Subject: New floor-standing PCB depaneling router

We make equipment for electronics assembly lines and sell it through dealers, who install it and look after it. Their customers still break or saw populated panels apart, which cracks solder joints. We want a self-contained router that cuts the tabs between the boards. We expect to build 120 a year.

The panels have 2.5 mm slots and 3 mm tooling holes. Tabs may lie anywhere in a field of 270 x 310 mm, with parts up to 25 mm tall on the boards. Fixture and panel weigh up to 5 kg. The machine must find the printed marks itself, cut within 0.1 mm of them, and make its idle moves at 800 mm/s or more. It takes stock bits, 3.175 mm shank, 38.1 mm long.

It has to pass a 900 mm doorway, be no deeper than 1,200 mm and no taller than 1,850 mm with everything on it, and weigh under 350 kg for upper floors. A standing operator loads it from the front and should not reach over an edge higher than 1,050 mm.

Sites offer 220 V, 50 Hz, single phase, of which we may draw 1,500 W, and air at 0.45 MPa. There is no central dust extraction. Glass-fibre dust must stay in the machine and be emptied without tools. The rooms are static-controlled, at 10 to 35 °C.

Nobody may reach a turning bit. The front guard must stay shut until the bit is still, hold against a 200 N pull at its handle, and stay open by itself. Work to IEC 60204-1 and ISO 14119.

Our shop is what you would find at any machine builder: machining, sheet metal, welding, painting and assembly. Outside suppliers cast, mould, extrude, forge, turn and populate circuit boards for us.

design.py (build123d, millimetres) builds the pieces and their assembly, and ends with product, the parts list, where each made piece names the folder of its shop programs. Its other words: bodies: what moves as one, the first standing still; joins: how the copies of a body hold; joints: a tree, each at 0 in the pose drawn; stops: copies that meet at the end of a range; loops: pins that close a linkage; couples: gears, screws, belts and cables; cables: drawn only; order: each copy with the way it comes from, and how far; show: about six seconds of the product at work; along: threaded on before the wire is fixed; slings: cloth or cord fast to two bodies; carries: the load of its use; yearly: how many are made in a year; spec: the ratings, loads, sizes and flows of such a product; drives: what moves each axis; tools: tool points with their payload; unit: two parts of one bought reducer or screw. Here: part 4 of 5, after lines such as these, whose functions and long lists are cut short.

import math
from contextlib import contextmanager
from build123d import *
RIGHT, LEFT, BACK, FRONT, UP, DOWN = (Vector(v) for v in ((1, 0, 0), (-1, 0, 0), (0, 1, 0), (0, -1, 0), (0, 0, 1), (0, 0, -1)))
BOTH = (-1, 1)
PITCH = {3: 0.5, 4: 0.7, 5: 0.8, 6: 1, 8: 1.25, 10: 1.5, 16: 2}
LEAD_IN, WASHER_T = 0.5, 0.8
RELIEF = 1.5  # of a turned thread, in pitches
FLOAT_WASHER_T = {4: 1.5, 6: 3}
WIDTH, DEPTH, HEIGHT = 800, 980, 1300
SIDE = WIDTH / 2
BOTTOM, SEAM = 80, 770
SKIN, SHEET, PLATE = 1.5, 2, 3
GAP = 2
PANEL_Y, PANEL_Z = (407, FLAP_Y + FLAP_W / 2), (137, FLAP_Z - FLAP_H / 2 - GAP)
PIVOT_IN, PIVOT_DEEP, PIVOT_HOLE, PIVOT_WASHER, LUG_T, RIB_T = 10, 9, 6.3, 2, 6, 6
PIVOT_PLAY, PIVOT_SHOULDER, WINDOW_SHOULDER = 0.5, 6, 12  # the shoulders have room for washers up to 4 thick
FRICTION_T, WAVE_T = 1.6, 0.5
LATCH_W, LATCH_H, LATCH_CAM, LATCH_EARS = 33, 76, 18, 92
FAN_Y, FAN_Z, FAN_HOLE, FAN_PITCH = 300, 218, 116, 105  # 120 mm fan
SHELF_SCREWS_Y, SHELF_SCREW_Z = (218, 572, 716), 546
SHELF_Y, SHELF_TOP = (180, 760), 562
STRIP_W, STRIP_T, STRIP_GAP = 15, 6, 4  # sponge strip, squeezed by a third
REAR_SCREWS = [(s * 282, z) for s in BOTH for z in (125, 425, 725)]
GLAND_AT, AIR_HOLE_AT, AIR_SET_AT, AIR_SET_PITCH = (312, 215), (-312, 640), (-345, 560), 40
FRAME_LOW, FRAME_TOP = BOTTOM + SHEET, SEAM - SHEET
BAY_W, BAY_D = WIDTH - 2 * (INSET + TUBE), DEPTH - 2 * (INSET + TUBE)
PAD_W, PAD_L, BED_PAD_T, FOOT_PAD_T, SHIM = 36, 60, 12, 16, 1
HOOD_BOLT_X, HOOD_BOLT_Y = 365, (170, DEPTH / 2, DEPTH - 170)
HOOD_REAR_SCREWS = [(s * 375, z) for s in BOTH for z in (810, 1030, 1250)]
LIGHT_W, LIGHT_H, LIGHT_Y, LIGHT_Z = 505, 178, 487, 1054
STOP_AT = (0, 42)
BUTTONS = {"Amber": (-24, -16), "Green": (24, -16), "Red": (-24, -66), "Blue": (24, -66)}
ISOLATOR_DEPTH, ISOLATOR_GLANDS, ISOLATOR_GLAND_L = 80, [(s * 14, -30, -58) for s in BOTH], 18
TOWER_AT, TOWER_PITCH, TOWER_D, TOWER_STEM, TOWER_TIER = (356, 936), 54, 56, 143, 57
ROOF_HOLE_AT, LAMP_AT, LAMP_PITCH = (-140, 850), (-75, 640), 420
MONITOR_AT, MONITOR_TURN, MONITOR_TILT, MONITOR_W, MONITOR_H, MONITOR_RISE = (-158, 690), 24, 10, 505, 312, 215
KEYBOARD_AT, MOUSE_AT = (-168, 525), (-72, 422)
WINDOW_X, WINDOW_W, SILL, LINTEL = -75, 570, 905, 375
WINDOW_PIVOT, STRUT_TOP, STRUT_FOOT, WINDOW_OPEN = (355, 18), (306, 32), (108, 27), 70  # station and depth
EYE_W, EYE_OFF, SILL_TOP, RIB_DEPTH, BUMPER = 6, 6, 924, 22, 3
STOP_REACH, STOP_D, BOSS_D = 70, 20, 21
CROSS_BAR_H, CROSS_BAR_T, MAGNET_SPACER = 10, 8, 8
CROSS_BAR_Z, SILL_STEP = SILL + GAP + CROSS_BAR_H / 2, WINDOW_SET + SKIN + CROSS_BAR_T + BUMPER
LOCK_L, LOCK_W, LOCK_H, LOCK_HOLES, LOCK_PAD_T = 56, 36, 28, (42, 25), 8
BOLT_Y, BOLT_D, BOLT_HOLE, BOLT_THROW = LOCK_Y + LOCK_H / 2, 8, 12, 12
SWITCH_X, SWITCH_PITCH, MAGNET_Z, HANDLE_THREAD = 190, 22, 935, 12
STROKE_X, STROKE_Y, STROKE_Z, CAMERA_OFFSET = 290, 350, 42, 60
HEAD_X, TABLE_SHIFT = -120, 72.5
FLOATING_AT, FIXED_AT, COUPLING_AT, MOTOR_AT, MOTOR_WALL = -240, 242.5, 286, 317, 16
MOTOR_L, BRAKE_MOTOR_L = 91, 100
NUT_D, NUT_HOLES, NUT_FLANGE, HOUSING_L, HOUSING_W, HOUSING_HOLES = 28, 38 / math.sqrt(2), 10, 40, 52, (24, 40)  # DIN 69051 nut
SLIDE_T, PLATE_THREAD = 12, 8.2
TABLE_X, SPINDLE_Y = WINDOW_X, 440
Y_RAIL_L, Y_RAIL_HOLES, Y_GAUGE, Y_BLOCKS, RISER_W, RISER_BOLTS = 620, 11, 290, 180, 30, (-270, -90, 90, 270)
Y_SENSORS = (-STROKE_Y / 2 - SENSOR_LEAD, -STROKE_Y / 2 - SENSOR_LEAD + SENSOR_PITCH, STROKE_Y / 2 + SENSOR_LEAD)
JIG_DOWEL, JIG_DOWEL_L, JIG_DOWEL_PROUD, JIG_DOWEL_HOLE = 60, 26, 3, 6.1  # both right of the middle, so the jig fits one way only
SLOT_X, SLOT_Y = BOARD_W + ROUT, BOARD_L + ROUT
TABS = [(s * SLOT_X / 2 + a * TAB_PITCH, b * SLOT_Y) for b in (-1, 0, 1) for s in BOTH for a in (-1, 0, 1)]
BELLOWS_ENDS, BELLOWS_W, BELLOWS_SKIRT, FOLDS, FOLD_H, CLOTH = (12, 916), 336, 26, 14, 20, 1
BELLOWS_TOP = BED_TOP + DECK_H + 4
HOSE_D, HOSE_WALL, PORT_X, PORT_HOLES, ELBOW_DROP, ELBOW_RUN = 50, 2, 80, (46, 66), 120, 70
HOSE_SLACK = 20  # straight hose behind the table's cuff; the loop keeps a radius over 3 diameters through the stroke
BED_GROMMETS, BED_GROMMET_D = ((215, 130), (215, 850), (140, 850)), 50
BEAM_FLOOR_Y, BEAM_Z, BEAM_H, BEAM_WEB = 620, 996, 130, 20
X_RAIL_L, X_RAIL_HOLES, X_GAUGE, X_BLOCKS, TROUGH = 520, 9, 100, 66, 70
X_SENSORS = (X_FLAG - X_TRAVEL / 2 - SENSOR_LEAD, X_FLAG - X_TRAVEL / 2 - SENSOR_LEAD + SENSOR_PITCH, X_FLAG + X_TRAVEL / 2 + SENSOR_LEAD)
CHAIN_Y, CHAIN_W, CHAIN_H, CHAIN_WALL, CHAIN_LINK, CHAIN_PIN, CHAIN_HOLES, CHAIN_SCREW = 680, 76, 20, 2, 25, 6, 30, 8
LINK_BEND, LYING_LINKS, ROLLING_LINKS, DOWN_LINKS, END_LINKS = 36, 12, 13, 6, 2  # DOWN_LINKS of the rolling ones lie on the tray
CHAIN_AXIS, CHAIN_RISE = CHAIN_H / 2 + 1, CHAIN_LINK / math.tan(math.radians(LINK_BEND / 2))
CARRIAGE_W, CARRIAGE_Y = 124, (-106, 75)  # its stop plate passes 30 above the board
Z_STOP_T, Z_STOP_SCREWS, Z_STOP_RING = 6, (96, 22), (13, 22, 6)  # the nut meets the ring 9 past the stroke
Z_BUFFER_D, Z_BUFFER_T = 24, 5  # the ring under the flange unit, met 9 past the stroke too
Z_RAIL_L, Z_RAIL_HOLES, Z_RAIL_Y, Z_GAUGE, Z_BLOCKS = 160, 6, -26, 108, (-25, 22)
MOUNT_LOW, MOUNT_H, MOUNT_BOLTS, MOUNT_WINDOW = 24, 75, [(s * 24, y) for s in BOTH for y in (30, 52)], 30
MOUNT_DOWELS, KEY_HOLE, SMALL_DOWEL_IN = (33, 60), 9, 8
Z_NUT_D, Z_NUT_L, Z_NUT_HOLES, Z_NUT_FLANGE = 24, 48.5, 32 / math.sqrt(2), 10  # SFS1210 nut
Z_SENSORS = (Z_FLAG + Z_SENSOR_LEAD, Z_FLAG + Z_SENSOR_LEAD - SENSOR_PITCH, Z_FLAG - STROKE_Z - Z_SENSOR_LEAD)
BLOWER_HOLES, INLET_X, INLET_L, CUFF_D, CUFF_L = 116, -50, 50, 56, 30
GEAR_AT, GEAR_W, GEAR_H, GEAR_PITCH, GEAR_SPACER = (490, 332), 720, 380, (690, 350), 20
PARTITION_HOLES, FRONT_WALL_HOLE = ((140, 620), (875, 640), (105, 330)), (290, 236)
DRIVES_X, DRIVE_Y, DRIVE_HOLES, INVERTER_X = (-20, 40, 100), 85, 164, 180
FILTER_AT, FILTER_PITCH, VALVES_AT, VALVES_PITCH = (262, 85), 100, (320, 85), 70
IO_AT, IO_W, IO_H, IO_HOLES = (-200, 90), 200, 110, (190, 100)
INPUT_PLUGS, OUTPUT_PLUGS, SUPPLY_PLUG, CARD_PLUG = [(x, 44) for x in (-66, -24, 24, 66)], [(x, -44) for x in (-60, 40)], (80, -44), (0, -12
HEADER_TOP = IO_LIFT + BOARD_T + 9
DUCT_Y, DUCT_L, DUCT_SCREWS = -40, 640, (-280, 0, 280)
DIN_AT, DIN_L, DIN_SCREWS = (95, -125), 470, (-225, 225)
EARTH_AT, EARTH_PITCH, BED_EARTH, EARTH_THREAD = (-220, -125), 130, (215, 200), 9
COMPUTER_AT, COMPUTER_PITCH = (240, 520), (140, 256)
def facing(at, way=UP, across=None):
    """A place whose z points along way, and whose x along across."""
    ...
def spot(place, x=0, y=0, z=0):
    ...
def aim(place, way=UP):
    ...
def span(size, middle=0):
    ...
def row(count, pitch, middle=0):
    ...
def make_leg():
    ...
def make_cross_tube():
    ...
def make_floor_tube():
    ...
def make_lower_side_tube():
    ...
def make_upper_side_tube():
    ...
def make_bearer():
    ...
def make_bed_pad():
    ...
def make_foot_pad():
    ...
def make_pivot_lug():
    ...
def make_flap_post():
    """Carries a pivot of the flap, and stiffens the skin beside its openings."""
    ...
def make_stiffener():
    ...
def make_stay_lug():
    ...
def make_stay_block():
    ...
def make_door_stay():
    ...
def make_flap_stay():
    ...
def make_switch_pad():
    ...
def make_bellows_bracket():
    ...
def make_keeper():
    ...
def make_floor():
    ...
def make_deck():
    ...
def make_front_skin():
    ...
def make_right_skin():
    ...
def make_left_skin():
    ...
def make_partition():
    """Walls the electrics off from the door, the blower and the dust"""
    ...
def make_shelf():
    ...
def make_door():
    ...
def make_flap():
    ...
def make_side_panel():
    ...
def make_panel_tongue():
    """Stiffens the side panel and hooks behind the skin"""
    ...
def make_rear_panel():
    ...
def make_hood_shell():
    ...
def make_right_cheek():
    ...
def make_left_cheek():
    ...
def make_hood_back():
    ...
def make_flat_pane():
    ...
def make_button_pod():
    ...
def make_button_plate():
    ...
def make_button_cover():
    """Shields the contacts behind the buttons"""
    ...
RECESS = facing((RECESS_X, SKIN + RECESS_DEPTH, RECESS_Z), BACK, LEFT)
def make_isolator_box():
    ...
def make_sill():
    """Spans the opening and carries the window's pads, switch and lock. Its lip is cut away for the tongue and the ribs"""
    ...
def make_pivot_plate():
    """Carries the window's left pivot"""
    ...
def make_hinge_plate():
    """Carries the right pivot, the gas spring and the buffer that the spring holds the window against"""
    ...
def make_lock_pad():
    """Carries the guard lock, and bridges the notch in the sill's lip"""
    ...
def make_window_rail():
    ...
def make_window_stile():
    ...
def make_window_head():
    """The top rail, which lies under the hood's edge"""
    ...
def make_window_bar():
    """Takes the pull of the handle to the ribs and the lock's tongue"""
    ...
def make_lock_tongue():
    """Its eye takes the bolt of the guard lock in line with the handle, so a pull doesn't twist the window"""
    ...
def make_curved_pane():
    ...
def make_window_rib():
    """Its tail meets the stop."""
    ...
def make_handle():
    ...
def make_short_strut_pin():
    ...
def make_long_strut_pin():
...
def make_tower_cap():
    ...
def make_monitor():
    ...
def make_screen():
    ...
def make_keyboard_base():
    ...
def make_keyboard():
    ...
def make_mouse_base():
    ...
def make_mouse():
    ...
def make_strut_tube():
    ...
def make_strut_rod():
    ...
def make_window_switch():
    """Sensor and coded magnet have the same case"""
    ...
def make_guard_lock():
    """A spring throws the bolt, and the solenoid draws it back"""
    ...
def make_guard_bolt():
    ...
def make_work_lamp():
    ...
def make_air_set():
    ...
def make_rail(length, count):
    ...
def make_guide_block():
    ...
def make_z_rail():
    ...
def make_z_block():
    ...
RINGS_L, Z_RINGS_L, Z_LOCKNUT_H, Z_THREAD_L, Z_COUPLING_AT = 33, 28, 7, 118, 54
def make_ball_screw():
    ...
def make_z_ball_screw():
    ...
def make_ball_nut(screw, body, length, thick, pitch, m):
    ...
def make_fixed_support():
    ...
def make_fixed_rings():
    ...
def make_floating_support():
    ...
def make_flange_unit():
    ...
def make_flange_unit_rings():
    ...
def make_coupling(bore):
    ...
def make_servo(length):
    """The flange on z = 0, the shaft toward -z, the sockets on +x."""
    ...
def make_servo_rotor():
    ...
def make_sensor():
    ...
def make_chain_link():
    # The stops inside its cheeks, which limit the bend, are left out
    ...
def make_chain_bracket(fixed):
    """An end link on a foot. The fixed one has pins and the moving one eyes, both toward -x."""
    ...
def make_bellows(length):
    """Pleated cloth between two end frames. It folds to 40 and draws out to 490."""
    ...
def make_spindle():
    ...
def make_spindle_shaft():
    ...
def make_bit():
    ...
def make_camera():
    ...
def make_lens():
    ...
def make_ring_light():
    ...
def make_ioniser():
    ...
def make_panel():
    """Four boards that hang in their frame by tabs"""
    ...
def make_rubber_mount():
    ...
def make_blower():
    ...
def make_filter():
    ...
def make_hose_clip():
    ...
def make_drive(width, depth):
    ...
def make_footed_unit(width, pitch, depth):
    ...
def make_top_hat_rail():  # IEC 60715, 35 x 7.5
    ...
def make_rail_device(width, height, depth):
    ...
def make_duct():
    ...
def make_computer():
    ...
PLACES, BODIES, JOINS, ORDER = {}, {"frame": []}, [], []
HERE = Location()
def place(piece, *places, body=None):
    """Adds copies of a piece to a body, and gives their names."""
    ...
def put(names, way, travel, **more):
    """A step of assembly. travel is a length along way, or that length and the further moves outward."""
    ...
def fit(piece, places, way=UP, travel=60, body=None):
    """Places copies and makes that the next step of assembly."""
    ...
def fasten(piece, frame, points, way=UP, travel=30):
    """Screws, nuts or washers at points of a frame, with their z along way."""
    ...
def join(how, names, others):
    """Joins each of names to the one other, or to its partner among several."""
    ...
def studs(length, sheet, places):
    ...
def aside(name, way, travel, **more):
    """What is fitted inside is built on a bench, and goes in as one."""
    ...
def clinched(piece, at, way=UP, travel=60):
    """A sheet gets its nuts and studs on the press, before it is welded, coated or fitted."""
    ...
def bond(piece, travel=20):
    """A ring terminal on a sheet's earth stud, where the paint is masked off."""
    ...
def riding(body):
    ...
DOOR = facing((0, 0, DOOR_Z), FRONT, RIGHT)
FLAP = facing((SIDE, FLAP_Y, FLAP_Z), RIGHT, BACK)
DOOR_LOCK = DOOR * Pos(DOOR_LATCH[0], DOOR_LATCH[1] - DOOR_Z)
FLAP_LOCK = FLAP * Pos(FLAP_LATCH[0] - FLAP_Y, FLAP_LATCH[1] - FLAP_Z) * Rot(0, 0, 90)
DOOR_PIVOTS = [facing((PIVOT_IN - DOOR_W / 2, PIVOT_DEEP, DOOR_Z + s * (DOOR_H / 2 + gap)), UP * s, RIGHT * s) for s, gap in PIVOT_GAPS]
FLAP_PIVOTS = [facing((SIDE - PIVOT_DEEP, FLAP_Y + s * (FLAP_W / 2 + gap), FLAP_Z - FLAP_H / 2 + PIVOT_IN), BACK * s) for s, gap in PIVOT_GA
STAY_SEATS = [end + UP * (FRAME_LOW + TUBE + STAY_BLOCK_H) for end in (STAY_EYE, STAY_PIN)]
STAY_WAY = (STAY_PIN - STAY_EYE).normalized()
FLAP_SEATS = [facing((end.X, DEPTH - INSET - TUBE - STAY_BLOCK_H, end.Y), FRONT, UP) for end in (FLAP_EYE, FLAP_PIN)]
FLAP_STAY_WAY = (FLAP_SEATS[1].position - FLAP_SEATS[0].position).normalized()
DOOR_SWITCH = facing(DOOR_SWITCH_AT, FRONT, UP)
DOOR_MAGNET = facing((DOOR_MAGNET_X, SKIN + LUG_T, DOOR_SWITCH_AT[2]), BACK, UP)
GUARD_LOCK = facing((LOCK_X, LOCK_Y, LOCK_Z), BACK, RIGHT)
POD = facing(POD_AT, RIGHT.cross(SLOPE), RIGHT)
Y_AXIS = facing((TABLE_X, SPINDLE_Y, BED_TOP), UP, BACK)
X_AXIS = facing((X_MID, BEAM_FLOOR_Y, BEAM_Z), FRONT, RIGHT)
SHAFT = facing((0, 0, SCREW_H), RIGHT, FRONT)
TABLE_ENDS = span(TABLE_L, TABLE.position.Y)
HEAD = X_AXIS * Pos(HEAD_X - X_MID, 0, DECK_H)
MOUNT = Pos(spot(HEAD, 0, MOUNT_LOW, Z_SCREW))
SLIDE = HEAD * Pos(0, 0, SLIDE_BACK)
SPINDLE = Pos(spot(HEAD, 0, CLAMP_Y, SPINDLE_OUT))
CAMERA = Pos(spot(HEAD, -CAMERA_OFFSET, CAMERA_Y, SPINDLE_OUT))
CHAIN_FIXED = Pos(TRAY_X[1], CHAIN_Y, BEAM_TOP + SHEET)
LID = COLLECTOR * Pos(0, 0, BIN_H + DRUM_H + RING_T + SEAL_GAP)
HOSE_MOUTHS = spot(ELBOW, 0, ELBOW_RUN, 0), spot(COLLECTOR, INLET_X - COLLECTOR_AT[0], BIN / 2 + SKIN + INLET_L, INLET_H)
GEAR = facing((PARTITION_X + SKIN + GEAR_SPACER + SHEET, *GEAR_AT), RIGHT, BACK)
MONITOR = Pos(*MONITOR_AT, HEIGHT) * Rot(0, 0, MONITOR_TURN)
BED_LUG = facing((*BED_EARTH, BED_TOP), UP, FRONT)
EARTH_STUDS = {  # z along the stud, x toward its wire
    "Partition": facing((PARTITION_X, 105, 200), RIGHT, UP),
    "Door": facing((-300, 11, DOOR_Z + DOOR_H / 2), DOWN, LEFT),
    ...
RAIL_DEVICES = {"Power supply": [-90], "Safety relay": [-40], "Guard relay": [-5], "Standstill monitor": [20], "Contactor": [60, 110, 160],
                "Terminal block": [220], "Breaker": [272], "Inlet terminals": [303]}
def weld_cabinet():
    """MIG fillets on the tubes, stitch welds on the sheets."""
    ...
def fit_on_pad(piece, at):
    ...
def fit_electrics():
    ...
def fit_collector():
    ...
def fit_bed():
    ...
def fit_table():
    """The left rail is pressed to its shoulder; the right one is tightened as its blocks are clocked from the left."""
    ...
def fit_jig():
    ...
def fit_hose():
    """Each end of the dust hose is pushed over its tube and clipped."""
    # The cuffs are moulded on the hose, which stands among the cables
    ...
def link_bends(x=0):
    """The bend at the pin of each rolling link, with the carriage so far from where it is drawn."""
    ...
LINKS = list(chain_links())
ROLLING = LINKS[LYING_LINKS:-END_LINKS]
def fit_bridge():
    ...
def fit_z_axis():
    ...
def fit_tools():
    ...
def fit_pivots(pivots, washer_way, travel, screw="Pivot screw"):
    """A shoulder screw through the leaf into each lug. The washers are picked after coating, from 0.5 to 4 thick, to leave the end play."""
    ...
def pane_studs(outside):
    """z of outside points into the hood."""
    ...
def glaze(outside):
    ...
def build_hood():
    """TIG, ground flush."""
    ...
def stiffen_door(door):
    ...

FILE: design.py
def fit_flap_stay():
    """A wave washer on each screw gives the friction that holds the flap wherever it is let go."""
    def way_out(side):
        return 20, DOWN * 60, LEFT * side, BACK * 200

    def on_both(piece, z):
        for at, body in zip(FLAP_SEATS, ("flap", "frame")):
            fit(piece, at * Pos(0, 0, z), FRONT, way_out(170), body)

    on_both("Friction washer", 0)
    fit("Flap stay", facing(spot(FLAP_SEATS[0], z=FRICTION_T), FRONT, FLAP_STAY_WAY), FRONT, way_out(132), "flap stay")
    on_both("Friction washer", FRICTION_T + SHEET)
    on_both("Wave washer", 2 * FRICTION_T + SHEET)
    on_both("Pivot screw", 0)


def fit_stay():
    way_out = (100, BACK * 30, UP * 370, BACK * DEPTH)
    seats = list(zip(STAY_SEATS, ("door", "frame")))
    for at, body in seats:
        fit("Pivot washer", Pos(at), UP, way_out, body)
    fit("Door stay", facing(STAY_SEATS[0] + UP * PIVOT_WASHER, UP, STAY_WAY), UP, (2, LEFT * 10, BACK * DEPTH), "stay")
    for at, body in seats:
        fit("Pivot screw", Pos(at), UP, way_out, body)


def hang(piece, at, lock, pivots, screw_way, latch_way):
    body = piece.lower()
    with aside(body, aim(at), 60), riding(body):
        with clinched(piece, at) as leaf:
            studs(12, leaf, [lock * facing((0, y, 0), DOWN) for y in span(LATCH_EARS)])
        if piece == "Door":
            stiffen_door(leaf)
            join("weld", fit("Switch pad", DOOR_MAGNET, BACK), leaf)
            fit_on_pad("Switch magnet", DOOR_MAGNET)
        else:
            join("weld", fit("Stay lug", FLAP_SEATS[0], LEFT), leaf)
        bond(piece)
    fit_pivots(pivots, aim(at), screw_way)
    with riding(body):
        put(place("Latch", lock) + place("Latch button", lock) + place("Latch cam", lock * Pos(0, LATCH_CAM), body=f"{body} cam"), aim(at, DOWN), latch_way)
        fasten("Lock nut M4", lock, [(0, y, -SKIN - 3) for y in span(LATCH_EARS)], DOWN, latch_way)


def close_up():
    with aside("hood", UP, (100, RIGHT * 18, UP * 380)):
        build_hood()
    for s in BOTH:
        for piece, z in (("Washer M6", SEAM + SKIN), ("Cap screw M6x20", SEAM + SKIN + FLOAT_WASHER_T[6])):
            fasten(piece, HERE, [(s * HOOD_BOLT_X, y, z) for y in HOOD_BOLT_Y], UP, (24, LEFT * 30 * s, BACK * 850))
    hang("Door", DOOR, DOOR_LOCK, DOOR_PIVOTS, (100, RIGHT * 400, BACK * DEPTH), (20, LEFT * 255, BACK * DEPTH))
    fit_stay()
    with aside("side panel", UP, (12, RIGHT * 40)):
        panel = fit("Side panel", facing((SIDE, 0, 0), RIGHT, BACK))
        with clinched("Panel tongue", facing((SIDE - SKIN, sum(PANEL_Y) / 2, PANEL_Z[0]), RIGHT, BACK), LEFT) as tongue:
            join("weld", tongue, panel)  # spot welds
        bond("Panel tongue")
    fasten("Button screw M4x8", HERE, [(SIDE, y, SHELF_SCREW_Z) for y in SHELF_SCREWS_Y], RIGHT)
    hang("Flap", FLAP, FLAP_LOCK, FLAP_PIVOTS, (30, LEFT * 270, BACK * DEPTH), (40, BACK * 280, DOWN * 70, LEFT * 110, BACK * 220))
    fit_flap_stay()
    with aside("hood back", BACK, 40):
        light = facing((0, DEPTH + SKIN, LIGHT_Z), FRONT, RIGHT)
        with clinched("Hood back", facing((0, DEPTH, LIGHT_Z), BACK, LEFT)) as sheet:
            studs(15, sheet, pane_studs(light))
        glaze(light)
        bond("Hood back")
    with clinched("Rear panel", facing((0, DEPTH, (BOTTOM + SEAM) / 2), BACK, LEFT), BACK):
        bond("Rear panel")
    for piece, y in (("Large washer M4", DEPTH + SKIN), ("Button screw M4x8", DEPTH + SKIN + FLOAT_WASHER_T[4])):
        fasten(piece, HERE, [(x, y, z) for x, z in HOOD_REAR_SCREWS + REAR_SCREWS], BACK)
    desk = (("Monitor", "Screen", MONITOR), ("Keyboard base", "Keyboard", Pos(*KEYBOARD_AT, HEIGHT)), ("Mouse base", "Mouse", Pos(*MOUSE_AT, HEIGHT)))
    for lower, upper, at in desk:
        join("rests", put(place(lower, at) + place(upper, at), UP, 40)[:1], ["Hood shell-1"])


weld_cabinet()
fit_electrics()
fit_bed()
fit_collector()
fit_table()
with riding("table"):
    fit_jig()
fit_hose()
fit_bridge()
with riding("carriage"):
    fit_z_axis()
with riding("slide"):
    fit_tools()
close_up()


# ---------------------------------------------------------------- cables and hoses

CABLES = []
BLACK, GREEN, SILVER, BLUE, YELLOW = "black rubber", "green plastic", "grey plastic", "#3a6fd0 plastic", "#e0b820 plastic"
LANES = {hole: grommet_lanes() for hole in BED_GROMMETS}
DUCT_LANES = [[(out, up) for up in levels for out in (13, 18.5, 24, 29.5)] for levels in ((14, 7.5), (-5, 1))]
CONTROL_LANES = [(out, up) for up in row(5, 4, -2) for out in (35, 40, 45)]
FRONT_HOLE, HEAD_HOLE, REAR_HOLE = BED_GROMMETS
OVER_DECK, UNDER_SKIRT = SEAM + 25, BELLOWS_TOP - BELLOWS_SKIRT - 16  # heights at which leads turn above their grommet
SERVO_SOCKETS = ((-45, 36), (40, 11.5))  # power and encoder: height on the drive, distance from the motor's back


def lead(d, finish, *route):
    """A cable through corners, which are rounded. A body's name among them says what carries the corners after it; a link's place is passed straight."""
    body, points, guided = "frame", [], {}
    for item in route:
        if isinstance(item, str):
            body = item
        elif isinstance(item, Location):
            guided[len(points) - 1] = aim(item, LEFT)
            points.append((body, spot(item, -CHAIN_LINK / 2)))
        else:
            points.append((body, Vector(item)))
    legs = [b[1] - a[1] for a, b in zip(points, points[1:])]
    room = [leg.length * (0.98 if k in (0, len(legs) - 1) else 0.49) for k, leg in enumerate(legs)]
    ways = [leg.normalized() for leg in legs]
    through = [(*points[0], ways[0])]
    for k, (body, corner) in enumerate(points[1:-1]):
        back = 0 if k in guided else min(max(4 * d, 24) * math.tan(math.radians(ways[k].get_angle(ways[k + 1])) / 2), room[k], room[k + 1])
        through += [(body, corner - ways[k] * back, guided.get(k, ways[k])), (body, corner + ways[k + 1] * back, ways[k + 1])][:1 + (back > 0.5)]
    through.append((*points[-1], ways[-1]))
    CABLES.append({"d": d, "finish": finish, "through": [[b, [round(v, 1) for v in at], [round(v, 3) for v in way]] for b, at, way in through]})


def rising(hole, low, high):
    """Two corners in the next free lane of a grommet in the bed."""
    a, b = LANES[hole].pop()
    return [Vector(hole[0] + a, hole[1] + b, z + (a + b) / 2) for z in (low, high)]


def from_plate(plug, hole, top=OVER_DECK):
    low, high = rising(hole, 640, top)
    out = 290 + low.X - hole[0]
    return [plug, (out, plug.Y, plug.Z), (out, low.Y, max(plug.Z, 300)), (out, low.Y, 560), low, high]


def from_drive(x, socket, hole, top=OVER_DECK):
    return from_plate(spot(GEAR, x, DRIVE_Y + socket, 130 if x == INVERTER_X else 140), hole, top)


def from_board(plug, pin, hole, top=OVER_DECK):
    at = spot(GEAR, IO_AT[0] + plug[0] + 3.81 * pin, IO_AT[1] + plug[1], HEADER_TOP)
    low, high = rising(hole, 530, top)
    out = 170 if plug[1] > 0 else 185
    return [at, (out, at.Y, at.Z), (out, at.Y, low.Z), low, high]


def from_computer(hole, port):
    low, high = rising(hole, SHELF_TOP + 30, OVER_DECK)
    socket = Vector(COMPUTER_AT[0] + port, COMPUTER_AT[1] + COMPUTER_PITCH[1] / 2 - 10, low.Z)
    return [socket, socket + BACK * 60, low, high]


def ducted(d, finish, start, end):
    """Through the wire duct; the mains leads that cross it lie in its middle, and the 24 V leads in front of them."""
    out, up = (DUCT_LANES[max(start[1], end[1]) > DUCT_Y] if finish == BLACK else CONTROL_LANES).pop()
    lead(d, finish, *(spot(GEAR, x, y, out) for x, y in (start, (start[0], DUCT_Y + up), (end[0], DUCT_Y + up), end)))


def along_chain(lane):
    """Up beside the right post, and through the drag chain."""
    x, y, low = 326 + lane / 2, CHAIN_Y + lane, CHAIN_FIXED.position.Z + CHAIN_AXIS
    links = [item for body, at in LINKS[LYING_LINKS - 1:1 - END_LINKS] for item in (body, at * Pos(0, lane))]
    return [(x, 850, 880), (x, 800 + lane, 985), (x, y, low), *links, (HEAD_X + 105 + lane / 2, y, low + CHAIN_RISE)]


def over_head(socket, rise):
    """A loop from the chain over the Z motor, and down to a socket on the slide."""
    return [(HEAD_X + 62, 545, 1150), (HEAD_X + 52, 525, rise), "slide", (socket.X, socket.Y, rise), socket]


def wire_mains():
    rail, foot = DIN_AT[1], DRIVE_Y - 75
    (supply,), _, _, _, (first, second, third), (terminals,), (breaker,), (cord,) = RAIL_DEVICES.values()
    gland, inlet = Vector(GLAND_AT[0], DEPTH, GLAND_AT[1]), spot(GEAR, cord, rail + 8, 50)
    lead(9, BLACK, (gland.X, DEPTH + 160, 5), (gland.X, DEPTH + 70, 5), gland + BACK * 70, gland + FRONT * 110, (gland.X - 40, inlet.Y, inlet.Z), inlet)
    line, load = (spot(RECESS * Rot(0, 180, 0), *at) for at in ISOLATOR_GLANDS)
    tap = spot(GEAR, cord, rail - 8, 50)
    low, high = rising(FRONT_HOLE, 150, 825)
    lead(7, BLACK, tap, (250, tap.Y, tap.Z), (250, 660, low.Z), (250, low.Y + 90, low.Z), low, high, line + DOWN * 65, line)
    inlet = spot(GEAR, breaker, rail - 30, 52)
    low, high = rising(FRONT_HOLE, inlet.Z, 805)
    lead(7, BLACK, inlet, (270, inlet.Y, inlet.Z), (270, low.Y, low.Z), low, high, load + DOWN * 75, load)
    ducted(5, BLACK, (breaker + 8, rail + 41), (FILTER_AT[0] - 22, FILTER_AT[1] - 43))
    ducted(5, BLACK, (FILTER_AT[0] + 18, FILTER_AT[1] - 43), (terminals + 20, rail + 24))
    for x, top in ((supply - 10, 55), (first, 39)):
        ducted(5, BLACK, (terminals, rail + 24), (x, rail + top))
    for a, b in ((first + 20, second + 10), (second + 10, third)):
        ducted(5, BLACK, (a, rail + 39), (b, rail + 39))
    for x in (*DRIVES_X, INVERTER_X):
        ducted(5, BLACK, (second + 10, rail + 39), (x, foot))
        ducted(4, SILVER, (supply + 10, rail + 55), (x, foot))  # 24 V for its logic and encoder
    tap, socket = spot(GEAR, terminals, rail, 46), Vector(COMPUTER_AT[0] + 80, COMPUTER_AT[1] + COMPUTER_PITCH[1] / 2 - 10, SHELF_TOP + 30)
    lead(6, BLACK, tap, (socket.X, tap.Y, tap.Z), (socket.X, 790, tap.Z + 60), (socket.X, 790, socket.Z), socket)
    tap, (y, z), blower = spot(GEAR, third, rail, 88), PARTITION_HOLES[0], spot(LID, 0, -45, 95)
    lead(6, BLACK, tap, (260, tap.Y, tap.Z), (260, y + 20, tap.Z), (260, y, z), (blower.X, y, z), (blower.X, blower.Y - 30, blower.Z), blower)
    tap = spot(GEAR, supply, rail + 10, 114)
    lead(3, BLACK, tap, (300, tap.Y, tap.Z), (SIDE - 14, tap.Y, tap.Z), (SIDE - 14, FAN_Y + 60, tap.Z))


def wire_safety():
    rail, top, foot = DIN_AT[1], DIN_AT[1] + 50, DRIVE_Y - 75
    (supply,), (relay,), (guard,), (monitor,), (first, second, _), *_ = RAIL_DEVICES.values()
    ducted(4, SILVER, (supply + 10, rail + 55), (relay, top))
    for end in ((guard + 5, top), (first, rail + 39), (second - 10, rail + 39)):
        ducted(4, YELLOW, (relay, top), end)
    for x in (DRIVES_X[0] - 2, *DRIVES_X[1:], INVERTER_X, DRIVES_X[2] - 18):  # safe torque off, and the Z brake's 24 V
        ducted(4, YELLOW, (guard + 4, top), (x, foot))
    ducted(3, YELLOW, (monitor + 2, top), (guard + 3, top))
    ducted(4, BLACK, (monitor, top), (INVERTER_X - 20, foot))  # the spindle's phases
    channels = ((relay, INPUT_PLUGS[1], 2.5), (guard, INPUT_PLUGS[2], 2.5), (monitor, OUTPUT_PLUGS[1], 3.5))
    for out, (x, plug, pin) in zip(row(3, 5, 152), channels):
        u, v = IO_AT[0] + plug[0] + 3.81 * pin, IO_AT[1] + plug[1]
        lead(3, SILVER, *(spot(GEAR, *p) for p in ((u, v, HEADER_TOP), (u, v, out), (u, DUCT_Y, out), (x, DUCT_Y, out), (x, rail + 20, out), (x, rail + 20, 115))))
    switch, lock = Vector(WINDOW_X + SWITCH_X, SILL_STEP + SKIN + 13, SILL_TOP - 7), spot(GUARD_LOCK, LOCK_L / 2, 0, 6)
    stop = [spot(POD, 0, -150, -66), spot(POD, *STOP_AT, -66), spot(POD, *STOP_AT, SKIN - 45)]
    reset = [p + LEFT * 4.5 for p in under_button(3)]
    for x, up, level, end in ((relay, -10, 1000, stop), (guard, 10, switch.Z, [switch + Vector(80, 22, 0), switch + BACK * 22, switch]),
                              (relay, 0, 1000, reset), (guard, -5, lock.Z, [(FRONT_HOLE[0], lock.Y, lock.Z), lock])):
        tap = spot(GEAR, x, rail + up, 115)
        low, high = rising(FRONT_HOLE, tap.Z + 60, level)
        lead(4, YELLOW, tap, (250, tap.Y, tap.Z), (250, low.Y + 40, tap.Z), low, high, *end)
    tap, (x, z), switch = spot(GEAR, guard, rail - 18, 115), FRONT_WALL_HOLE, spot(DOOR_SWITCH, -18, 0, 2.5)
    lead(4, YELLOW, tap, (x - 30, tap.Y, tap.Z), (x + 2, 200, z), (x + 2, 48, z), (switch.X, 60, 470), switch + DOWN * 40, switch)


def wire_earth():
    """From the terminal block's earth terminal to the bar, and from there to each piece that can be touched."""
    ways = [spot(GEAR, x, EARTH_AT[1], 12) for x in row(10, 11, EARTH_AT[0])]
    tap, way = spot(GEAR, RAIL_DEVICES["Terminal block"][0] - 24, DIN_AT[1] - 6, 46), ways.pop()
    lead(4, GREEN, tap, (240, tap.Y, tap.Z), (240, way.Y, way.Z), way)
    (y, z), (x, level), low = PARTITION_HOLES[2], FRONT_WALL_HOLE, 175
    routes = {
        "Door": [(x - 2, 170, level), (x - 2, 40, level), (150, 64, 137), (-315, 64, 137), (-322, 35, 330), (-280, 45, 450), "door", (-325, 11, 570)],
        "Partition": [(160, y + 10, 270)],
        "Dust housing": [(175, y, z), (50, y, z)],
        "Right cheek": rising(FRONT_HOLE, 270, 805),
        "Bed": rising(FRONT_HOLE, 290, 790),
        "Flap": [(330, 165, 300), (335, 165, 560), (345, 160, 660), "flap"],
        "Panel tongue": [(330, 400, low)],
        "Rear panel": [(285, 400, low), (285, 880, low), (190, 950, 380)],
        "Hood back": [(295, 400, low), (295, 840, low), *rising(REAR_HOLE, 500, 800)],
    }
    for way, (piece, route) in zip(ways, routes.items()):
        lug = BED_LUG if piece == "Bed" else EARTH_STUDS[piece] * Pos(0, 0, SKIN)
        lead(3, GREEN, way, way + RIGHT * 35, *route, spot(lug, 25, 0, 9), spot(lug, 5, 0, 1.6))


def under_button(k):
    x, y = list(BUTTONS.values())[k]
    return [spot(POD, x + 2 * k, -150, -62), spot(POD, x, y, -62), spot(POD, x, y, SKIN - 38)]


def wire_control():
    rail, face = DIN_AT[1], HEADER_TOP
    for (x, y), (u, v, w) in ((SUPPLY_PLUG, (RAIL_DEVICES["Power supply"][0] - 15, rail + 20, 114)), (OUTPUT_PLUGS[1], (RAIL_DEVICES["Contactor"][2], rail + 14, 88)),
                              ((OUTPUT_PLUGS[1][0] + 8, OUTPUT_PLUGS[1][1]), (*VALVES_AT, 60))):
        x, y = IO_AT[0] + x, IO_AT[1] + y
        lead(4, SILVER, *(spot(GEAR, *p) for p in ((x, y, face), (x, y, 135), (x, DUCT_Y, 135), (u, DUCT_Y, 135), (u, v, 135), (u, v, w))))
    front = COMPUTER_AT[1] - COMPUTER_PITCH[1] / 2 + 10
    plugs = [spot(GEAR, IO_AT[0] + CARD_PLUG[0], IO_AT[1] + CARD_PLUG[1], face), *(spot(GEAR, x, DRIVE_Y + 5, 140) for x in DRIVES_X), spot(GEAR, INVERTER_X, DRIVE_Y + 5, 130)]
    for x, plug in zip(row(5, 8, 318), plugs):
        lead(6, SILVER, (x, front, SHELF_TOP + 30), (x, SHELF_Y[0] - 20, SHELF_TOP + 30), (x, SHELF_Y[0] - 20, plug.Z), (x, plug.Y, plug.Z), plug)
    for pin in range(len(BUTTONS)):
        under = under_button(pin)
        lead(4, SILVER, *from_board(INPUT_PLUGS[0], pin - 0.5, FRONT_HOLE, 1000), *under)
        lead(4, SILVER, *from_board(OUTPUT_PLUGS[0], pin + 0.5, FRONT_HOLE, 1000), *(p + RIGHT * 4.5 for p in under))
    pressure, spare = spot(GEAR, VALVES_AT[0], VALVES_AT[1] + 15, 60), spot(GEAR, IO_AT[0] + INPUT_PLUGS[3][0] + 9.5, IO_AT[1] + INPUT_PLUGS[3][1], face)
    lead(4, SILVER, spare, (215, spare.Y, spare.Z), (215, spare.Y, 520), (215, pressure.Y, 520), (215, pressure.Y, pressure.Z), pressure)


def wire_axes():
    for base, x, top in ((Y_AXIS, DRIVES_X[0], UNDER_SKIRT), (X_AXIS, DRIVES_X[1], OVER_DECK)):
        for d, (plug, back) in zip((7, 6), SERVO_SOCKETS):
            socket = spot(base * SHAFT, 38, 0, MOTOR_AT + MOTOR_L - back)
            way = [socket + RIGHT * 70] if base is Y_AXIS else [(316, 840, 800 + back), (316, 610, 800 + back), socket + DOWN * 50]
            lead(d, BLACK, *from_drive(x, plug, REAR_HOLE, top), *way, socket)
    for k, (u, v) in enumerate(zip(Y_SENSORS, X_SENSORS)):
        socket, x = spot(Y_AXIS, u, (Y_GAUGE + RISER_W) / 2 + 7.5, 12), -292 + 4 * k
        lead(3, BLACK, *from_board(INPUT_PLUGS[1], k - 0.5, REAR_HOLE, 780), (90, 884 - 4 * k, socket.Z), (x, 884 - 4 * k, socket.Z), (x, socket.Y, socket.Z), socket)
        socket = spot(X_AXIS, v, BEAM_H / 2 + 4, 10)
        z = socket.Z + 8 - 4 * k
        lead(3, BLACK, *from_board(INPUT_PLUGS[2], k - 0.5, REAR_HOLE), (308, 830, 850 + 5 * k), (308, 623, 940 + 5 * k), (318 - 3 * k, 623, z), (socket.X, 623, socket.Z), socket)


def wire_hood():
    corner = [(340, 950, 830), (340, 950, HEIGHT - 50)]
    lead(5, BLACK, *from_board(OUTPUT_PLUGS[0], -2, REAR_HOLE), (*TOWER_AT, 830), (*TOWER_AT, HEIGHT + 3))
    lamp = Vector(LAMP_AT[0] + LAMP_PITCH / 2 - 15, LAMP_AT[1], HEIGHT - 17)
    tap = spot(GEAR, RAIL_DEVICES["Power supply"][0] + 15, DIN_AT[1] + 20, 114)
    lead(4, BLACK, *from_plate(tap, REAR_HOLE), *corner, lamp + RIGHT * 200, lamp)
    ends = [[spot(MONITOR, *p) for p in ((x, 60, 20), (x, 0, 25), (x + 22, -18, MONITOR_RISE - MONITOR_H / 2 + 2))] for x in (-42, -35)]
    ends.append([(KEYBOARD_AT[0] - 140, 800, HEIGHT + 4), (KEYBOARD_AT[0] - 140, KEYBOARD_AT[1] + 62.5, HEIGHT + 4)])
    for k, (d, end) in enumerate(zip((5, 5, 3), ends)):
        x, y = ROOF_HOLE_AT[0] - 8 * (k - 1), ROOF_HOLE_AT[1]
        lead(d, BLACK, *from_computer(REAR_HOLE, 20 * k - 80), *(Vector(p) + Vector(-7, 0, -7) * (k + 1) for p in corner), (x, y, HEIGHT - 50), (x, y, HEIGHT + 24), *end)


def wire_head():
    lanes = row(11, 6)
    for d, (plug, back) in zip((6, 5), SERVO_SOCKETS):
        socket, chain = spot(MOUNT, 38, 0, MOUNT_H + BRAKE_MOTOR_L - back), along_chain(lanes.pop())
        lead(d, BLACK, *from_drive(DRIVES_X[2], plug, HEAD_HOLE), *chain, (chain[-1][0], socket.Y, socket.Z), socket)
    for k, y in enumerate(Z_SENSORS):
        socket, chain = spot(HEAD, CARRIAGE_W / 2 + 4, y, 17), along_chain(lanes.pop())
        lead(3, BLACK, *from_board(INPUT_PLUGS[3], k - 0.5, HEAD_HOLE), *chain, (socket.X + 6 + 4 * k, 562, 1130), socket + Vector(4 * k, 13, 0), socket)
    for socket, rise, port in ((spot(SPINDLE, 10, 10, 125), 1222, -8), (spot(SLIDE, Z_GAUGE / 2 + 5, 31.5, SLIDE_T + 12), 1207, 8)):
        valve = spot(GEAR, VALVES_AT[0] + port, VALVES_AT[1] + VALVES_PITCH / 2 - 7, 50)
        lead(4, "#4a4a8a plastic", valve, valve + UP * 50, *rising(HEAD_HOLE, 600, OVER_DECK), *along_chain(lanes.pop()), *over_head(socket, rise))
    for socket, rise, pin in ((spot(SLIDE, Z_GAUGE / 2 - 5, 31.5, SLIDE_T + 12), 1202, -2.5), (spot(CAMERA, 0, 18.5, -56), 1246, -1.5)):
        lead(3, BLACK, *from_board(OUTPUT_PLUGS[1], pin, HEAD_HOLE), *along_chain(lanes.pop()), *over_head(socket, rise))
    lead(6, BLACK, *from_drive(INVERTER_X, -45, HEAD_HOLE), *along_chain(lanes.pop()), *over_head(spot(SPINDLE, 0, 0, 128), 1228))
    lead(5, BLACK, *from_computer(HEAD_HOLE, 0), *along_chain(lanes.pop()), *over_head(spot(CAMERA, -7, 3, 56), 1238))


def pipe_air():
    (x, z), (y, level) = AIR_HOLE_AT, PARTITION_HOLES[1]
    outlet, valve = Vector(x, DEPTH + 34, AIR_SET_AT[1] - 20), spot(GEAR, VALVES_AT[0] + 18, VALVES_AT[1], 50)
    lead(8, BLUE, outlet, (x, outlet.Y, z), (x, y, z), (valve.X, y, level), (valve.X, y, valve.Z), valve)
    elbow, inlet = HOSE_MOUTHS
    # The dust hose stands in a free half circle behind the collector, which rolls as the table moves.
    upper, lower = (Vector(mouth.X, elbow.Y + HOSE_SLACK, mouth.Z) for mouth in HOSE_MOUTHS)
    fall = lower - upper
    crown = upper + fall / 2 + BACK * fall.length / 2
    loop = (("table", elbow, BACK), ("table", upper, BACK), ("frame", crown, fall.normalized()), ("frame", lower, FRONT), ("frame", inlet, FRONT))
    CABLES.append({"d": HOSE_D, "finish": "dark grey rubber", "through": [[body, list(at), list(way)] for body, at, way in loop]})


wire_mains()
wire_safety()
wire_earth()
wire_control()
wire_axes()
wire_hood()
wire_head()
pipe_air()


def copies(piece, part):
    return [at * part for at in PLACES[piece]]


if __name__ == "__main__":
    assembly = Compound(children=[
        *copies("Leg", make_leg()),  # Leg
        *copies("Cross tube", make_cross_tube()),  # Cross tube
        *copies("Floor tube", make_floor_tube()),  # Floor tube
        *copies("Lower side tube", make_lower_side_tube()),  # Lower side tube
        *copies("Upper side tube", make_upper_side_tube()),  # Upper side tube
        *copies("Bearer", make_bearer()),  # Bearer
        *copies("Bed pad", make_bed_pad()),  # Bed pad
        *copies("Foot pad", make_foot_pad()),  # Foot pad
        *copies("Pivot lug", make_pivot_lug()),  # Pivot lug
        *copies("Flap post", make_flap_post()),  # Flap post
        *copies("Stiffener", make_stiffener()),  # Stiffener
        *copies("Stay lug", make_stay_lug()),  # Stay lug
        *copies("Stay block", make_stay_block()),  # Stay block
        *copies("Keeper", make_keeper()),  # Keeper
        *copies("Hinge plate", make_hinge_plate()),  # Hinge plate
        *copies("Floor", make_floor()),  # Floor
        *copies("Deck", make_deck()),  # Deck
        *copies("Front skin", make_front_skin()),  # Front skin
        *copies("Right skin", make_right_skin()),  # Right skin
        *copies("Left skin", make_left_skin()),  # Left skin
        *copies("Partition", make_partition()),  # Partition
        *copies("Shelf", make_shelf()),  # Shelf
        *copies("Door", make_door()),  # Door
        *copies("Flap", make_flap()),  # Flap
        *copies("Side panel", make_side_panel()),  # Side panel
        *copies("Panel tongue", make_panel_tongue()),  # Panel tongue

        *copies("Rear panel", make_rear_panel()),  # Rear panel
        *copies("Hood shell", make_hood_shell()),  # Hood shell
        *copies("Right cheek", make_right_cheek()),  # Right cheek
        *copies("Left cheek", make_left_cheek()),  # Left cheek
        *copies("Hood back", make_hood_back()),  # Hood back
        *copies("Button pod", make_button_pod()),  # Button pod
        *copies("Button cover", make_button_cover()),  # Button cover
        *copies("Isolator box", make_isolator_box()),  # Isolator box
        *copies("Sill", make_sill()),  # Sill
        *copies("Chain tray", make_chain_tray()),  # Chain tray
        *copies("Chain arm", make_chain_arm()),  # Chain arm
        *copies("Button plate", make_button_plate()),  # Button plate
        *copies("Window rail", make_window_rail()),  # Window rail
        *copies("Window stile", make_window_stile()),  # Window stile
        *copies("Window head", make_window_head()),  # Window head
        *copies("Window bar", make_window_bar()),  # Window bar
        *copies("Lock tongue", make_lock_tongue()),  # Lock tongue
        *copies("Window rib", make_window_rib()),  # Window rib
        *copies("Handle", make_handle()),  # Handle
        *copies("Short strut pin", make_short_strut_pin()),  # Short strut pin
        *copies("Long strut pin", make_long_strut_pin()),  # Long strut pin
        *copies("Jig pin", make_jig_pin()),  # Jig pin
        *copies("Flat pane", make_flat_pane()),  # Flat pane
        *copies("Curved pane", make_curved_pane()),  # Curved pane
        *copies("Bed", make_bed()),  # Bed
        *copies("Riser", make_riser()),  # Riser
        *copies("Motor bracket", make_motor_bracket()),  # Motor bracket
        *copies("Support spacer", make_support_spacer()),  # Support spacer
        *copies("Nut housing", make_nut_housing()),  # Nut housing
        *copies("Table", make_table()),  # Table
        *copies("Long wall", make_long_wall()),  # Long wall
        *copies("Short wall", make_short_wall()),  # Short wall
        *copies("Post", make_post()),  # Post
        *copies("Beam", make_beam()),  # Beam
        *copies("Carriage", make_carriage()),  # Carriage
        *copies("Z motor mount", make_z_motor_mount()),  # Z motor mount
        *copies("Z nut housing", make_z_nut_housing()),  # Z nut housing
        *copies("Z slide", make_z_slide()),  # Z slide
        *copies("Spindle clamp", make_spindle_clamp()),  # Spindle clamp
        *copies("Camera bar", make_camera_bar()),  # Camera bar
        *copies("Jig", make_jig()),  # Jig
        *copies("Port flange", make_port_flange()),  # Port flange
        *copies("Drop tube", make_drop_tube()),  # Drop tube
        *copies("Outlet tube", make_outlet_tube()),  # Outlet tube
        *copies("Inlet tube", make_inlet_tube()),  # Inlet tube
        *copies("Collector base", make_collector_base()),  # Collector base
        *copies("Housing front", make_housing_front()),  # Housing front
        *copies("Dust box front", make_dust_box_front()),  # Dust box front
        *copies("Drum ring", make_drum_ring()),  # Drum ring
        *copies("Drum lid", make_drum_lid()),  # Drum lid
        *copies("Dust housing", make_dust_housing()),  # Dust housing
        *copies("Housing back", make_housing_back()),  # Housing back
        *copies("Dust box", make_dust_box()),  # Dust box
        *copies("Drum", make_drum()),  # Drum
        *copies("Dust box seal", make_dust_box_seal()),  # Dust box seal
        *copies("Lid seal", make_lid_seal()),  # Lid seal
        *copies("Flag", make_flag()),  # Flag
        *copies("Electrical plate", make_electrical_plate()),  # Electrical plate
        *copies("Door stay", make_door_stay()),  # Door stay
        *copies("Interface board", make_interface_board()),  # Interface board
        *copies("Flap stay", make_flap_stay()),  # Flap stay
        *copies("Switch pad", make_switch_pad()),  # Switch pad
        *copies("Lock pad", make_lock_pad()),  # Lock pad
        *copies("Bellows bracket", make_bellows_bracket()),  # Bellows bracket
        *copies("Z stop plate", make_z_stop_plate()),  # Z stop plate
        *copies("Pivot plate", make_pivot_plate()),  # Pivot plate
        *copies("Lock nut M4", make_lock_nut(4, 7, 3.2, 5)),  # Lock nut M4
        *copies("Lock nut M6", make_lock_nut(6, 10, 5.2, 7)),  # Lock nut M6
        *copies("Lock nut M8", make_lock_nut(8, 13, 6.8, 9.2)),  # Lock nut M8
        *copies("Washer M4", make_ring(4.3, 9, WASHER_T)),  # Washer M4
        *copies("Large washer M4", make_ring(4.3, 16, FLOAT_WASHER_T[4])),  # Large washer M4
        *copies("Washer M6", make_ring(6.4, 17, FLOAT_WASHER_T[6])),  # Washer M6
        *copies("Washer M10", make_ring(10.5, 20, 2)),  # Washer M10
        *copies("Nylon washer", make_ring(4.3, 9, WASHER_T)),  # Nylon washer
        *copies("Friction washer", make_ring(6.4, 12, FRICTION_T)),  # Friction washer
        *copies("Wave washer", make_ring(6.4, 12, WAVE_T)),  # Wave washer
        *copies("Rivet nut M6", make_rivet_nut()),  # Rivet nut M6
        *copies("Bed shim", make_ring(11, 34, SHIM)),  # Bed shim
        *copies("Nut M16", make_nut(16, 24, 14.8)),  # Nut M16
        *copies("Clinch nut M4", make_clinch_nut()),  # Clinch nut M4
        *copies("Stud M4x12", make_stud(12)),  # Stud M4x12
        *copies("Stud M4x15", make_stud(15)),  # Stud M4x15
        *copies("Stud M4x25", make_stud(25)),  # Stud M4x25
        *copies("Stud M4x30", make_stud(30)),  # Stud M4x30
        *copies("Standoff M3x10", make_ring(3, 4.2, 10)),  # Standoff M3x10
        *copies("Dowel 8x24", make_dowel(8, 24)),  # Dowel 8x24
        *copies("Dowel 8x18", make_dowel(8, 18)),  # Dowel 8x18
        *copies("Dowel 6x26", make_dowel(6, JIG_DOWEL_L)),  # Dowel 6x26
        *copies("Dowel 6x16", make_dowel(6, 2 * SMALL_DOWEL_IN)),  # Dowel 6x16
        *copies("E clip", make_clip()),  # E clip
        *copies("Window pad", make_pad()),  # Window pad
        *copies("Window buffer", make_ring(6, STOP_D, WINDOW_SHOULDER)),  # Window buffer
        *copies("Pivot screw", make_pivot_screw(PIVOT_SHOULDER)),  # Pivot screw
        *copies("Window pivot screw", make_pivot_screw(WINDOW_SHOULDER)),  # Window pivot screw
        *copies("Pivot washer", make_ring(PIVOT_HOLE, 12, PIVOT_WASHER)),  # Pivot washer
        *copies("Thumb screw", make_thumb_screw(20)),  # Thumb screw
        *copies("Short thumb screw", make_thumb_screw(10)),  # Short thumb screw
        *copies("Jig rest", make_jig_rest()),  # Jig rest
        *copies("Earth bar", make_footed_unit(12, EARTH_PITCH, 12)),  # Earth bar
        *copies("Magnet spacer", make_ring(4.3, 10, MAGNET_SPACER)),  # Magnet spacer
        *copies("Spacer", make_ring(4.3, 10, GEAR_SPACER)),  # Spacer
        *copies("Earth lug", make_ring(4.3, 10, 1)),  # Earth lug
        *copies("Toothed washer", make_ring(4.3, 8, 0.5)),  # Toothed washer
        *copies("Circlip", make_circlip()),  # Circlip
        *copies("Grommet 16", make_grommet(16, SKIN)),  # Grommet 16
        *copies("Grommet 40", make_grommet(40, SKIN)),  # Grommet 40
        *copies("Grommet 50", make_membrane_grommet()),  # Grommet 50
        *copies("Bed seal", make_bed_seal()),  # Bed seal
        *copies("Partition seal", make_seal_strip(BAY_D - 2 * STRIP_GAP - 2 * GAP)),  # Partition seal
        *copies("Rear seal", make_seal_strip(FRAME_TOP - FRAME_LOW - 2 * GAP)),  # Rear seal
        *copies("Mains gland", make_gland()),  # Mains gland
        *copies("Gland nut", make_nut(20, 26, 5)),  # Gland nut
        *copies("Levelling foot", make_foot()),  # Levelling foot
        *copies("Latch", make_latch()),  # Latch
        *copies("Latch button", make_latch_button()),  # Latch button
        *copies("Latch cam", make_latch_cam()),  # Latch cam
        *copies("Fan", make_fan()),  # Fan
        *copies("Fan filter", make_fan_filter()),  # Fan filter
        *copies("Fan guard", make_fan_guard()),  # Fan guard
        *copies("Amber button", make_button()),  # Amber button
        *copies("Amber button lens", make_button_lens()),  # Amber button lens
        *copies("Green button", make_button()),  # Green button
        *copies("Green button lens", make_button_lens()),  # Green button lens
        *copies("Red button", make_button()),  # Red button
        *copies("Red button lens", make_button_lens()),  # Red button lens
        *copies("Blue button", make_button()),  # Blue button
        *copies("Blue button lens", make_button_lens()),  # Blue button lens
        *copies("Stop switch", make_stop_switch()),  # Stop switch
        *copies("Stop mushroom", make_stop_mushroom()),  # Stop mushroom
        *copies("Ring nut", make_nut(22, 26, 4)),  # Ring nut
        *copies("Isolator", make_isolator()),  # Isolator
        *copies("Isolator plate", make_isolator_plate()),  # Isolator plate
        *copies("Isolator knob", make_isolator_knob()),  # Isolator knob
        *copies("Tower stem", make_tower_stem()),  # Tower stem
        *copies("Green tier", make_tower_lens()),  # Green tier
        *copies("Amber tier", make_tower_lens()),  # Amber tier
        *copies("Red tier", make_tower_lens()),  # Red tier
        *copies("Tower cap", make_tower_cap()),  # Tower cap
        *copies("Monitor", make_monitor()),  # Monitor
        *copies("Screen", make_screen()),  # Screen
        *copies("Keyboard base", make_keyboard_base()),  # Keyboard base
        *copies("Keyboard", make_keyboard()),  # Keyboard
        *copies("Mouse base", make_mouse_base()),  # Mouse base
        *copies("Mouse", make_mouse()),  # Mouse
        *copies("Gas spring tube", make_strut_tube()),  # Gas spring tube
        *copies("Gas spring rod", make_strut_rod()),  # Gas spring rod
        *copies("Window switch", make_window_switch()),  # Window switch
        *copies("Door switch", make_window_switch()),  # Door switch
        *copies("Switch magnet", make_window_switch()),  # Switch magnet
        *copies("Guard lock", make_guard_lock()),  # Guard lock
        *copies("Guard bolt", make_guard_bolt()),  # Guard bolt
        *copies("Work lamp", make_work_lamp()),  # Work lamp
        *copies("Air set", make_air_set()),  # Air set
        *copies("Y rail", make_rail(Y_RAIL_L, Y_RAIL_HOLES)),  # Y rail
        *copies("X rail", make_rail(X_RAIL_L, X_RAIL_HOLES)),  # X rail
        *copies("Guide block", make_guide_block()),  # Guide block
        *copies("Z rail", make_z_rail()),  # Z rail
        *copies("Z block", make_z_block()),  # Z block
        *copies("Ball screw", make_ball_screw()),  # Ball screw
        *copies("Ball nut", make_ball_nut(16, NUT_D, 47, NUT_FLANGE, NUT_HOLES, 5)),  # Ball nut
        *copies("Z ball screw", make_z_ball_screw()),  # Z ball screw
        *copies("Z ball nut", make_ball_nut(12, Z_NUT_D, Z_NUT_L - Z_NUT_FLANGE, Z_NUT_FLANGE, Z_NUT_HOLES, 4)),  # Z ball nut
        *copies("Buffer", make_ring(15.5, 26, 8)),  # Buffer
        *copies("Z buffer", make_ring(11.6, Z_BUFFER_D, Z_BUFFER_T)),  # Z buffer
        *copies("Z stop ring", make_ring(*Z_STOP_RING)),  # Z stop ring
        *copies("Fixed support", make_fixed_support()),  # Fixed support
        *copies("Fixed support rings", make_fixed_rings()),  # Fixed support rings
        *copies("Floating support", make_floating_support()),  # Floating support
        *copies("Floating support ring", make_ring(9.99, 16, 12)),  # Floating support ring
        *copies("Flange unit", make_flange_unit()),  # Flange unit
        *copies("Flange unit rings", make_flange_unit_rings()),  # Flange unit rings
        *copies("Locknut M12", make_shaft_nut(12, 19, 8)),  # Locknut M12
        *copies("Locknut M10", make_shaft_nut(10, 16, Z_LOCKNUT_H)),  # Locknut M10
        *copies("Coupling", make_coupling(10)),  # Coupling
        *copies("Z coupling", make_coupling(8)),  # Z coupling
        *copies("Servo motor", make_servo(MOTOR_L)),  # Servo motor
        *copies("Servo rotor", make_servo_rotor()),  # Servo rotor
        *copies("Z servo motor", make_servo(BRAKE_MOTOR_L)),  # Z servo motor
        *copies("Z servo rotor", make_servo_rotor()),  # Z servo rotor
        *copies("Axis sensor", make_sensor()),  # Axis sensor
        *copies("Drag chain", make_chain_bracket(True)),  # Drag chain
        *copies("Drag chain end", make_chain_bracket(False)),  # Drag chain end
        *copies("Chain link", make_chain_link()),  # Chain link
        *copies("Front bellows", make_bellows(TABLE_ENDS[0] - BELLOWS_ENDS[0])),  # Front bellows
        *copies("Rear bellows", make_bellows(BELLOWS_ENDS[1] - TABLE_ENDS[1])),  # Rear bellows
        *copies("Spindle motor", make_spindle()),  # Spindle motor
        *copies("Spindle shaft", make_spindle_shaft()),  # Spindle shaft
        *copies("Router bit", make_bit()),  # Router bit
        *copies("Camera", make_camera()),  # Camera
        *copies("Lens", make_lens()),  # Lens
        *copies("Ring light", make_ring_light()),  # Ring light
        *copies("Ioniser", make_ioniser()),  # Ioniser
        *copies("Board panel", make_panel()),  # Board panel
        *copies("Rubber mount", make_rubber_mount()),  # Rubber mount
        *copies("Hose cuff", make_ring(HOSE_D - 1.5, CUFF_D, CUFF_L)),  # Hose cuff
        *copies("Hose clip", make_hose_clip()),  # Hose clip
        *copies("Blower", make_blower()),  # Blower
        *copies("Filter cartridge", make_filter()),  # Filter cartridge
        *copies("Servo drive", make_drive(40, 130)),  # Servo drive
        *copies("Spindle drive", make_drive(70, 120)),  # Spindle drive
        *copies("Line filter", make_footed_unit(50, FILTER_PITCH, 40)),  # Line filter
        *copies("Air valves", make_footed_unit(36, VALVES_PITCH, 60)),  # Air valves
        *copies("Top hat rail", make_top_hat_rail()),  # Top hat rail
        *copies("Wire duct", make_duct()),  # Wire duct
        *copies("Power supply", make_rail_device(63, 110, 114)),  # Power supply
        *copies("Safety relay", make_rail_device(22.5, 100, 115)),  # Safety relay
        *copies("Guard relay", make_rail_device(22.5, 100, 115)),  # Guard relay
        *copies("Standstill monitor", make_rail_device(22.5, 100, 115)),  # Standstill monitor
        *copies("Contactor", make_rail_device(45, 78, 88)),  # Contactor
        *copies("Terminal block", make_rail_device(62, 48, 46)),  # Terminal block
        *copies("Breaker", make_rail_device(36, 82, 74)),  # Breaker
        *copies("Inlet terminals", make_rail_device(20, 56, 50)),  # Inlet terminals
        *copies("Computer", make_computer()),  # Computer
        *copies("Button screw M4x8", make_button_screw(4, 8)),  # Button screw M4x8
        *copies("Button screw M4x12", make_button_screw(4, 12)),  # Button screw M4x12
        *copies("Button screw M4x14", make_button_screw(4, 14)),  # Button screw M4x14
        *copies("Button screw M4x40", make_button_screw(4, 40)),  # Button screw M4x40
        *copies("Sunk screw M5x16", make_sunk_screw(5, 16)),  # Sunk screw M5x16
        *copies("Cap screw M3x8", make_cap_screw(3, 8)),  # Cap screw M3x8
        *copies("Cap screw M3x10", make_cap_screw(3, 10)),  # Cap screw M3x10
        *copies("Cap screw M3x12", make_cap_screw(3, 12)),  # Cap screw M3x12
        *copies("Cap screw M3x20", make_cap_screw(3, 20)),  # Cap screw M3x20
        *copies("Cap screw M4x10", make_cap_screw(4, 10)),  # Cap screw M4x10
        *copies("Cap screw M4x12", make_cap_screw(4, 12)),  # Cap screw M4x12
        *copies("Cap screw M4x16", make_cap_screw(4, 16)),  # Cap screw M4x16
        *copies("Cap screw M4x30", make_cap_screw(4, 30)),  # Cap screw M4x30
        *copies("Cap screw M4x40", make_cap_screw(4, 40)),  # Cap screw M4x40
        *copies("Cap screw M5x16", make_cap_screw(5, 16)),  # Cap screw M5x16
        *copies("Cap screw M5x20", make_cap_screw(5, 20)),  # Cap screw M5x20
        *copies("Cap screw M5x30", make_cap_screw(5, 30)),  # Cap screw M5x30
        *copies("Cap screw M5x60", make_cap_screw(5, 60)),  # Cap screw M5x60
        *copies("Cap screw M6x20", make_cap_screw(6, 20)),  # Cap screw M6x20
        *copies("Cap screw M6x25", make_cap_screw(6, 25)),  # Cap screw M6x25
        *copies("Cap screw M6x55", make_cap_screw(6, 55)),  # Cap screw M6x55
        *copies("Cap screw M8x25", make_cap_screw(8, 25)),  # Cap screw M8x25
        *copies("Cap screw M8x30", make_cap_screw(8, 30)),  # Cap screw M8x30
        *copies("Cap screw M10x30", make_cap_screw(10, 30)),  # Cap screw M10x30
    ])


# ---------------------------------------------------------------- product


def made(folder, stock, **more):
    return {"folder": folder, "material": stock[0], "finish": stock[1], **more}


def unit(name, finish, grams, **more):
    return {"bought": name, "finish": finish, "grams": grams, **more}


def thread(d, start, way, length, pitch=None, male=False):
    return {"male": male, "d": d, "pitch": pitch or PITCH[d], "from": list(Vector(start)), "to": list(Vector(start) + way * length)}


def stud_thread(m, length):
    return thread(m, (0, 0, -length), UP, length - RELIEF * PITCH[m], male=True)


def joint(name, kind, on, moves, at, axis, **more):
    return {"name": name, "type": kind, "on": on, "moves": moves, "at": list(at), "axis": [round(v, 6) for v in axis], **more}


def chain_joints():
    before = [body for body, _ in LINKS[LYING_LINKS - 1:]]
    return [joint(body, "hinge", last, body, at.position, BACK, limp=True, range=[-1 - bend, LINK_BEND + 1 - bend])
            for last, (body, at), bend in zip(before, ROLLING, link_bends())]


def over(x, y):
    """The values of X and Y that bring the bit over a point of the jig."""
    return {"X": TABLE_X + x - HEAD_X, "Y": -y - TABLE_SHIFT}


def work_cycle():
    """Load, lock, find two fiducials, and mill three tabs."""
    steps, now = [], dict.fromkeys(("X", "Y", "Z", "spindle", "window", "bolt"), 0)

    def move(seconds, spin=0, **goal):
        """A move of X is divided wherever another link enters the chain's loop."""
        goal["spindle"] = now["spindle"] + spin
        start, run = now["X"], goal.get("X", now["X"]) - now["X"]
        marks = [(x - start) / run for x in row(11, 2 * CHAIN_LINK) if run]
        shares = [0, *sorted(s for s in marks if 0 < s < 1), 1]
        for a, b in zip(shares, shares[1:]):
            pose = {name: round(now[name] + b * (value - now[name]), 2) for name, value in goal.items()}
            if run:
                bends = zip(ROLLING[1:-1], link_bends(pose["X"])[1:], link_bends()[1:])
                pose.update({body: round(bend - drawn, 2) for (body, _), bend, drawn in bends})
            steps.append({"move": pose, "seconds": round(seconds * (b - a), 3), "steady": bool(run)})
        now.update(goal)

    move(0.6, Y=-STROKE_Y / 2 - TABLE_SHIFT, bolt=BOLT_THROW)
    move(0.9, window=WINDOW_OPEN)
    move(0.9, window=0)
    move(0.1, bolt=0)
    steps.append({"light": True, "seconds": 0.2})
    move(0.7, **over(SLOT_X + CAMERA_OFFSET, -SLOT_Y))
    move(0.6, **over(CAMERA_OFFSET - SLOT_X, SLOT_Y))
    for x, y in (TABS[12], TABS[8], TABS[5]):
        move(0.4, 720, **over(x - CUT_RUN, y))
        move(0.25, 360, Z=CUT_DEPTH)
        move(0.3, 720, **over(x + CUT_RUN, y))
        move(0.15, 360, Z=HOP)
    move(0.2, 360, Z=0)
    move(0.5, X=0, Y=0)
    return steps


WHITE, GREY = "#dadfd8 paint", "grey paint"
FRAME_STEEL, GREY_STEEL, BLACK_STEEL = (("mild steel S235", finish) for finish in (WHITE, GREY, "blackened steel"))
WHITE_SHEET, GREY_SHEET, GALVANISED = ("steel DC01", WHITE), ("steel DC01", GREY), ("galvanised steel DX51D", "zinc steel")
STAINLESS, TURNED_STAINLESS = ("stainless steel 304", "stainless steel"), ("stainless steel 303", "stainless steel")
ALUMINIUM, ACRYLIC, LAMINATE = ("aluminium 6061-T6", "aluminium"), ("acrylic", "clear"), ("phenolic laminate", "black plastic")  # static-dissipative grade
FOAM, BOARD = ("foam", "black rubber"), ("FR4", "green")  # closed-cell EPDM

LATCH = "flush push-button cam latch with key lock"
BUTTON, BUTTON_THREAD = "lit push button, 22 mm mount, 24 V", thread(22, (0, 0, 0), DOWN, 18, 1, True)
STOP = "emergency stop button, 22 mm mount, two NC contacts, 24 V"
ISOLATOR = "rotary isolator switch, two poles, 250 V 25 A, with IP54 rear housing"
TOWER = "three-colour LED tower light 24 V 5 W on a folding base"
DISPLAY = "21.5 inch monitor 220 V 20 W"
GAS_SPRING = "gas spring 6/15 with eyes, 180 N, damped to 50 mm/s in any position"
GUARD_SWITCH = "coded magnetic safety switch, two channels, 24 V"
SOLENOID_LOCK = "solenoid guard lock 24 V 8 W, spring-locked, with two bolt contacts and a manual release"
CHAIN = "nylon drag chain, pitch 25, R38"
BELLOWS = "way cover bellows of coated cloth"
SPONGE = "self-adhesive EPDM sponge strip 15 x 6, "
GUIDE, Z_GUIDE = "linear guide HGH15CA, preloaded", "linear guide MGN12H, preloaded"
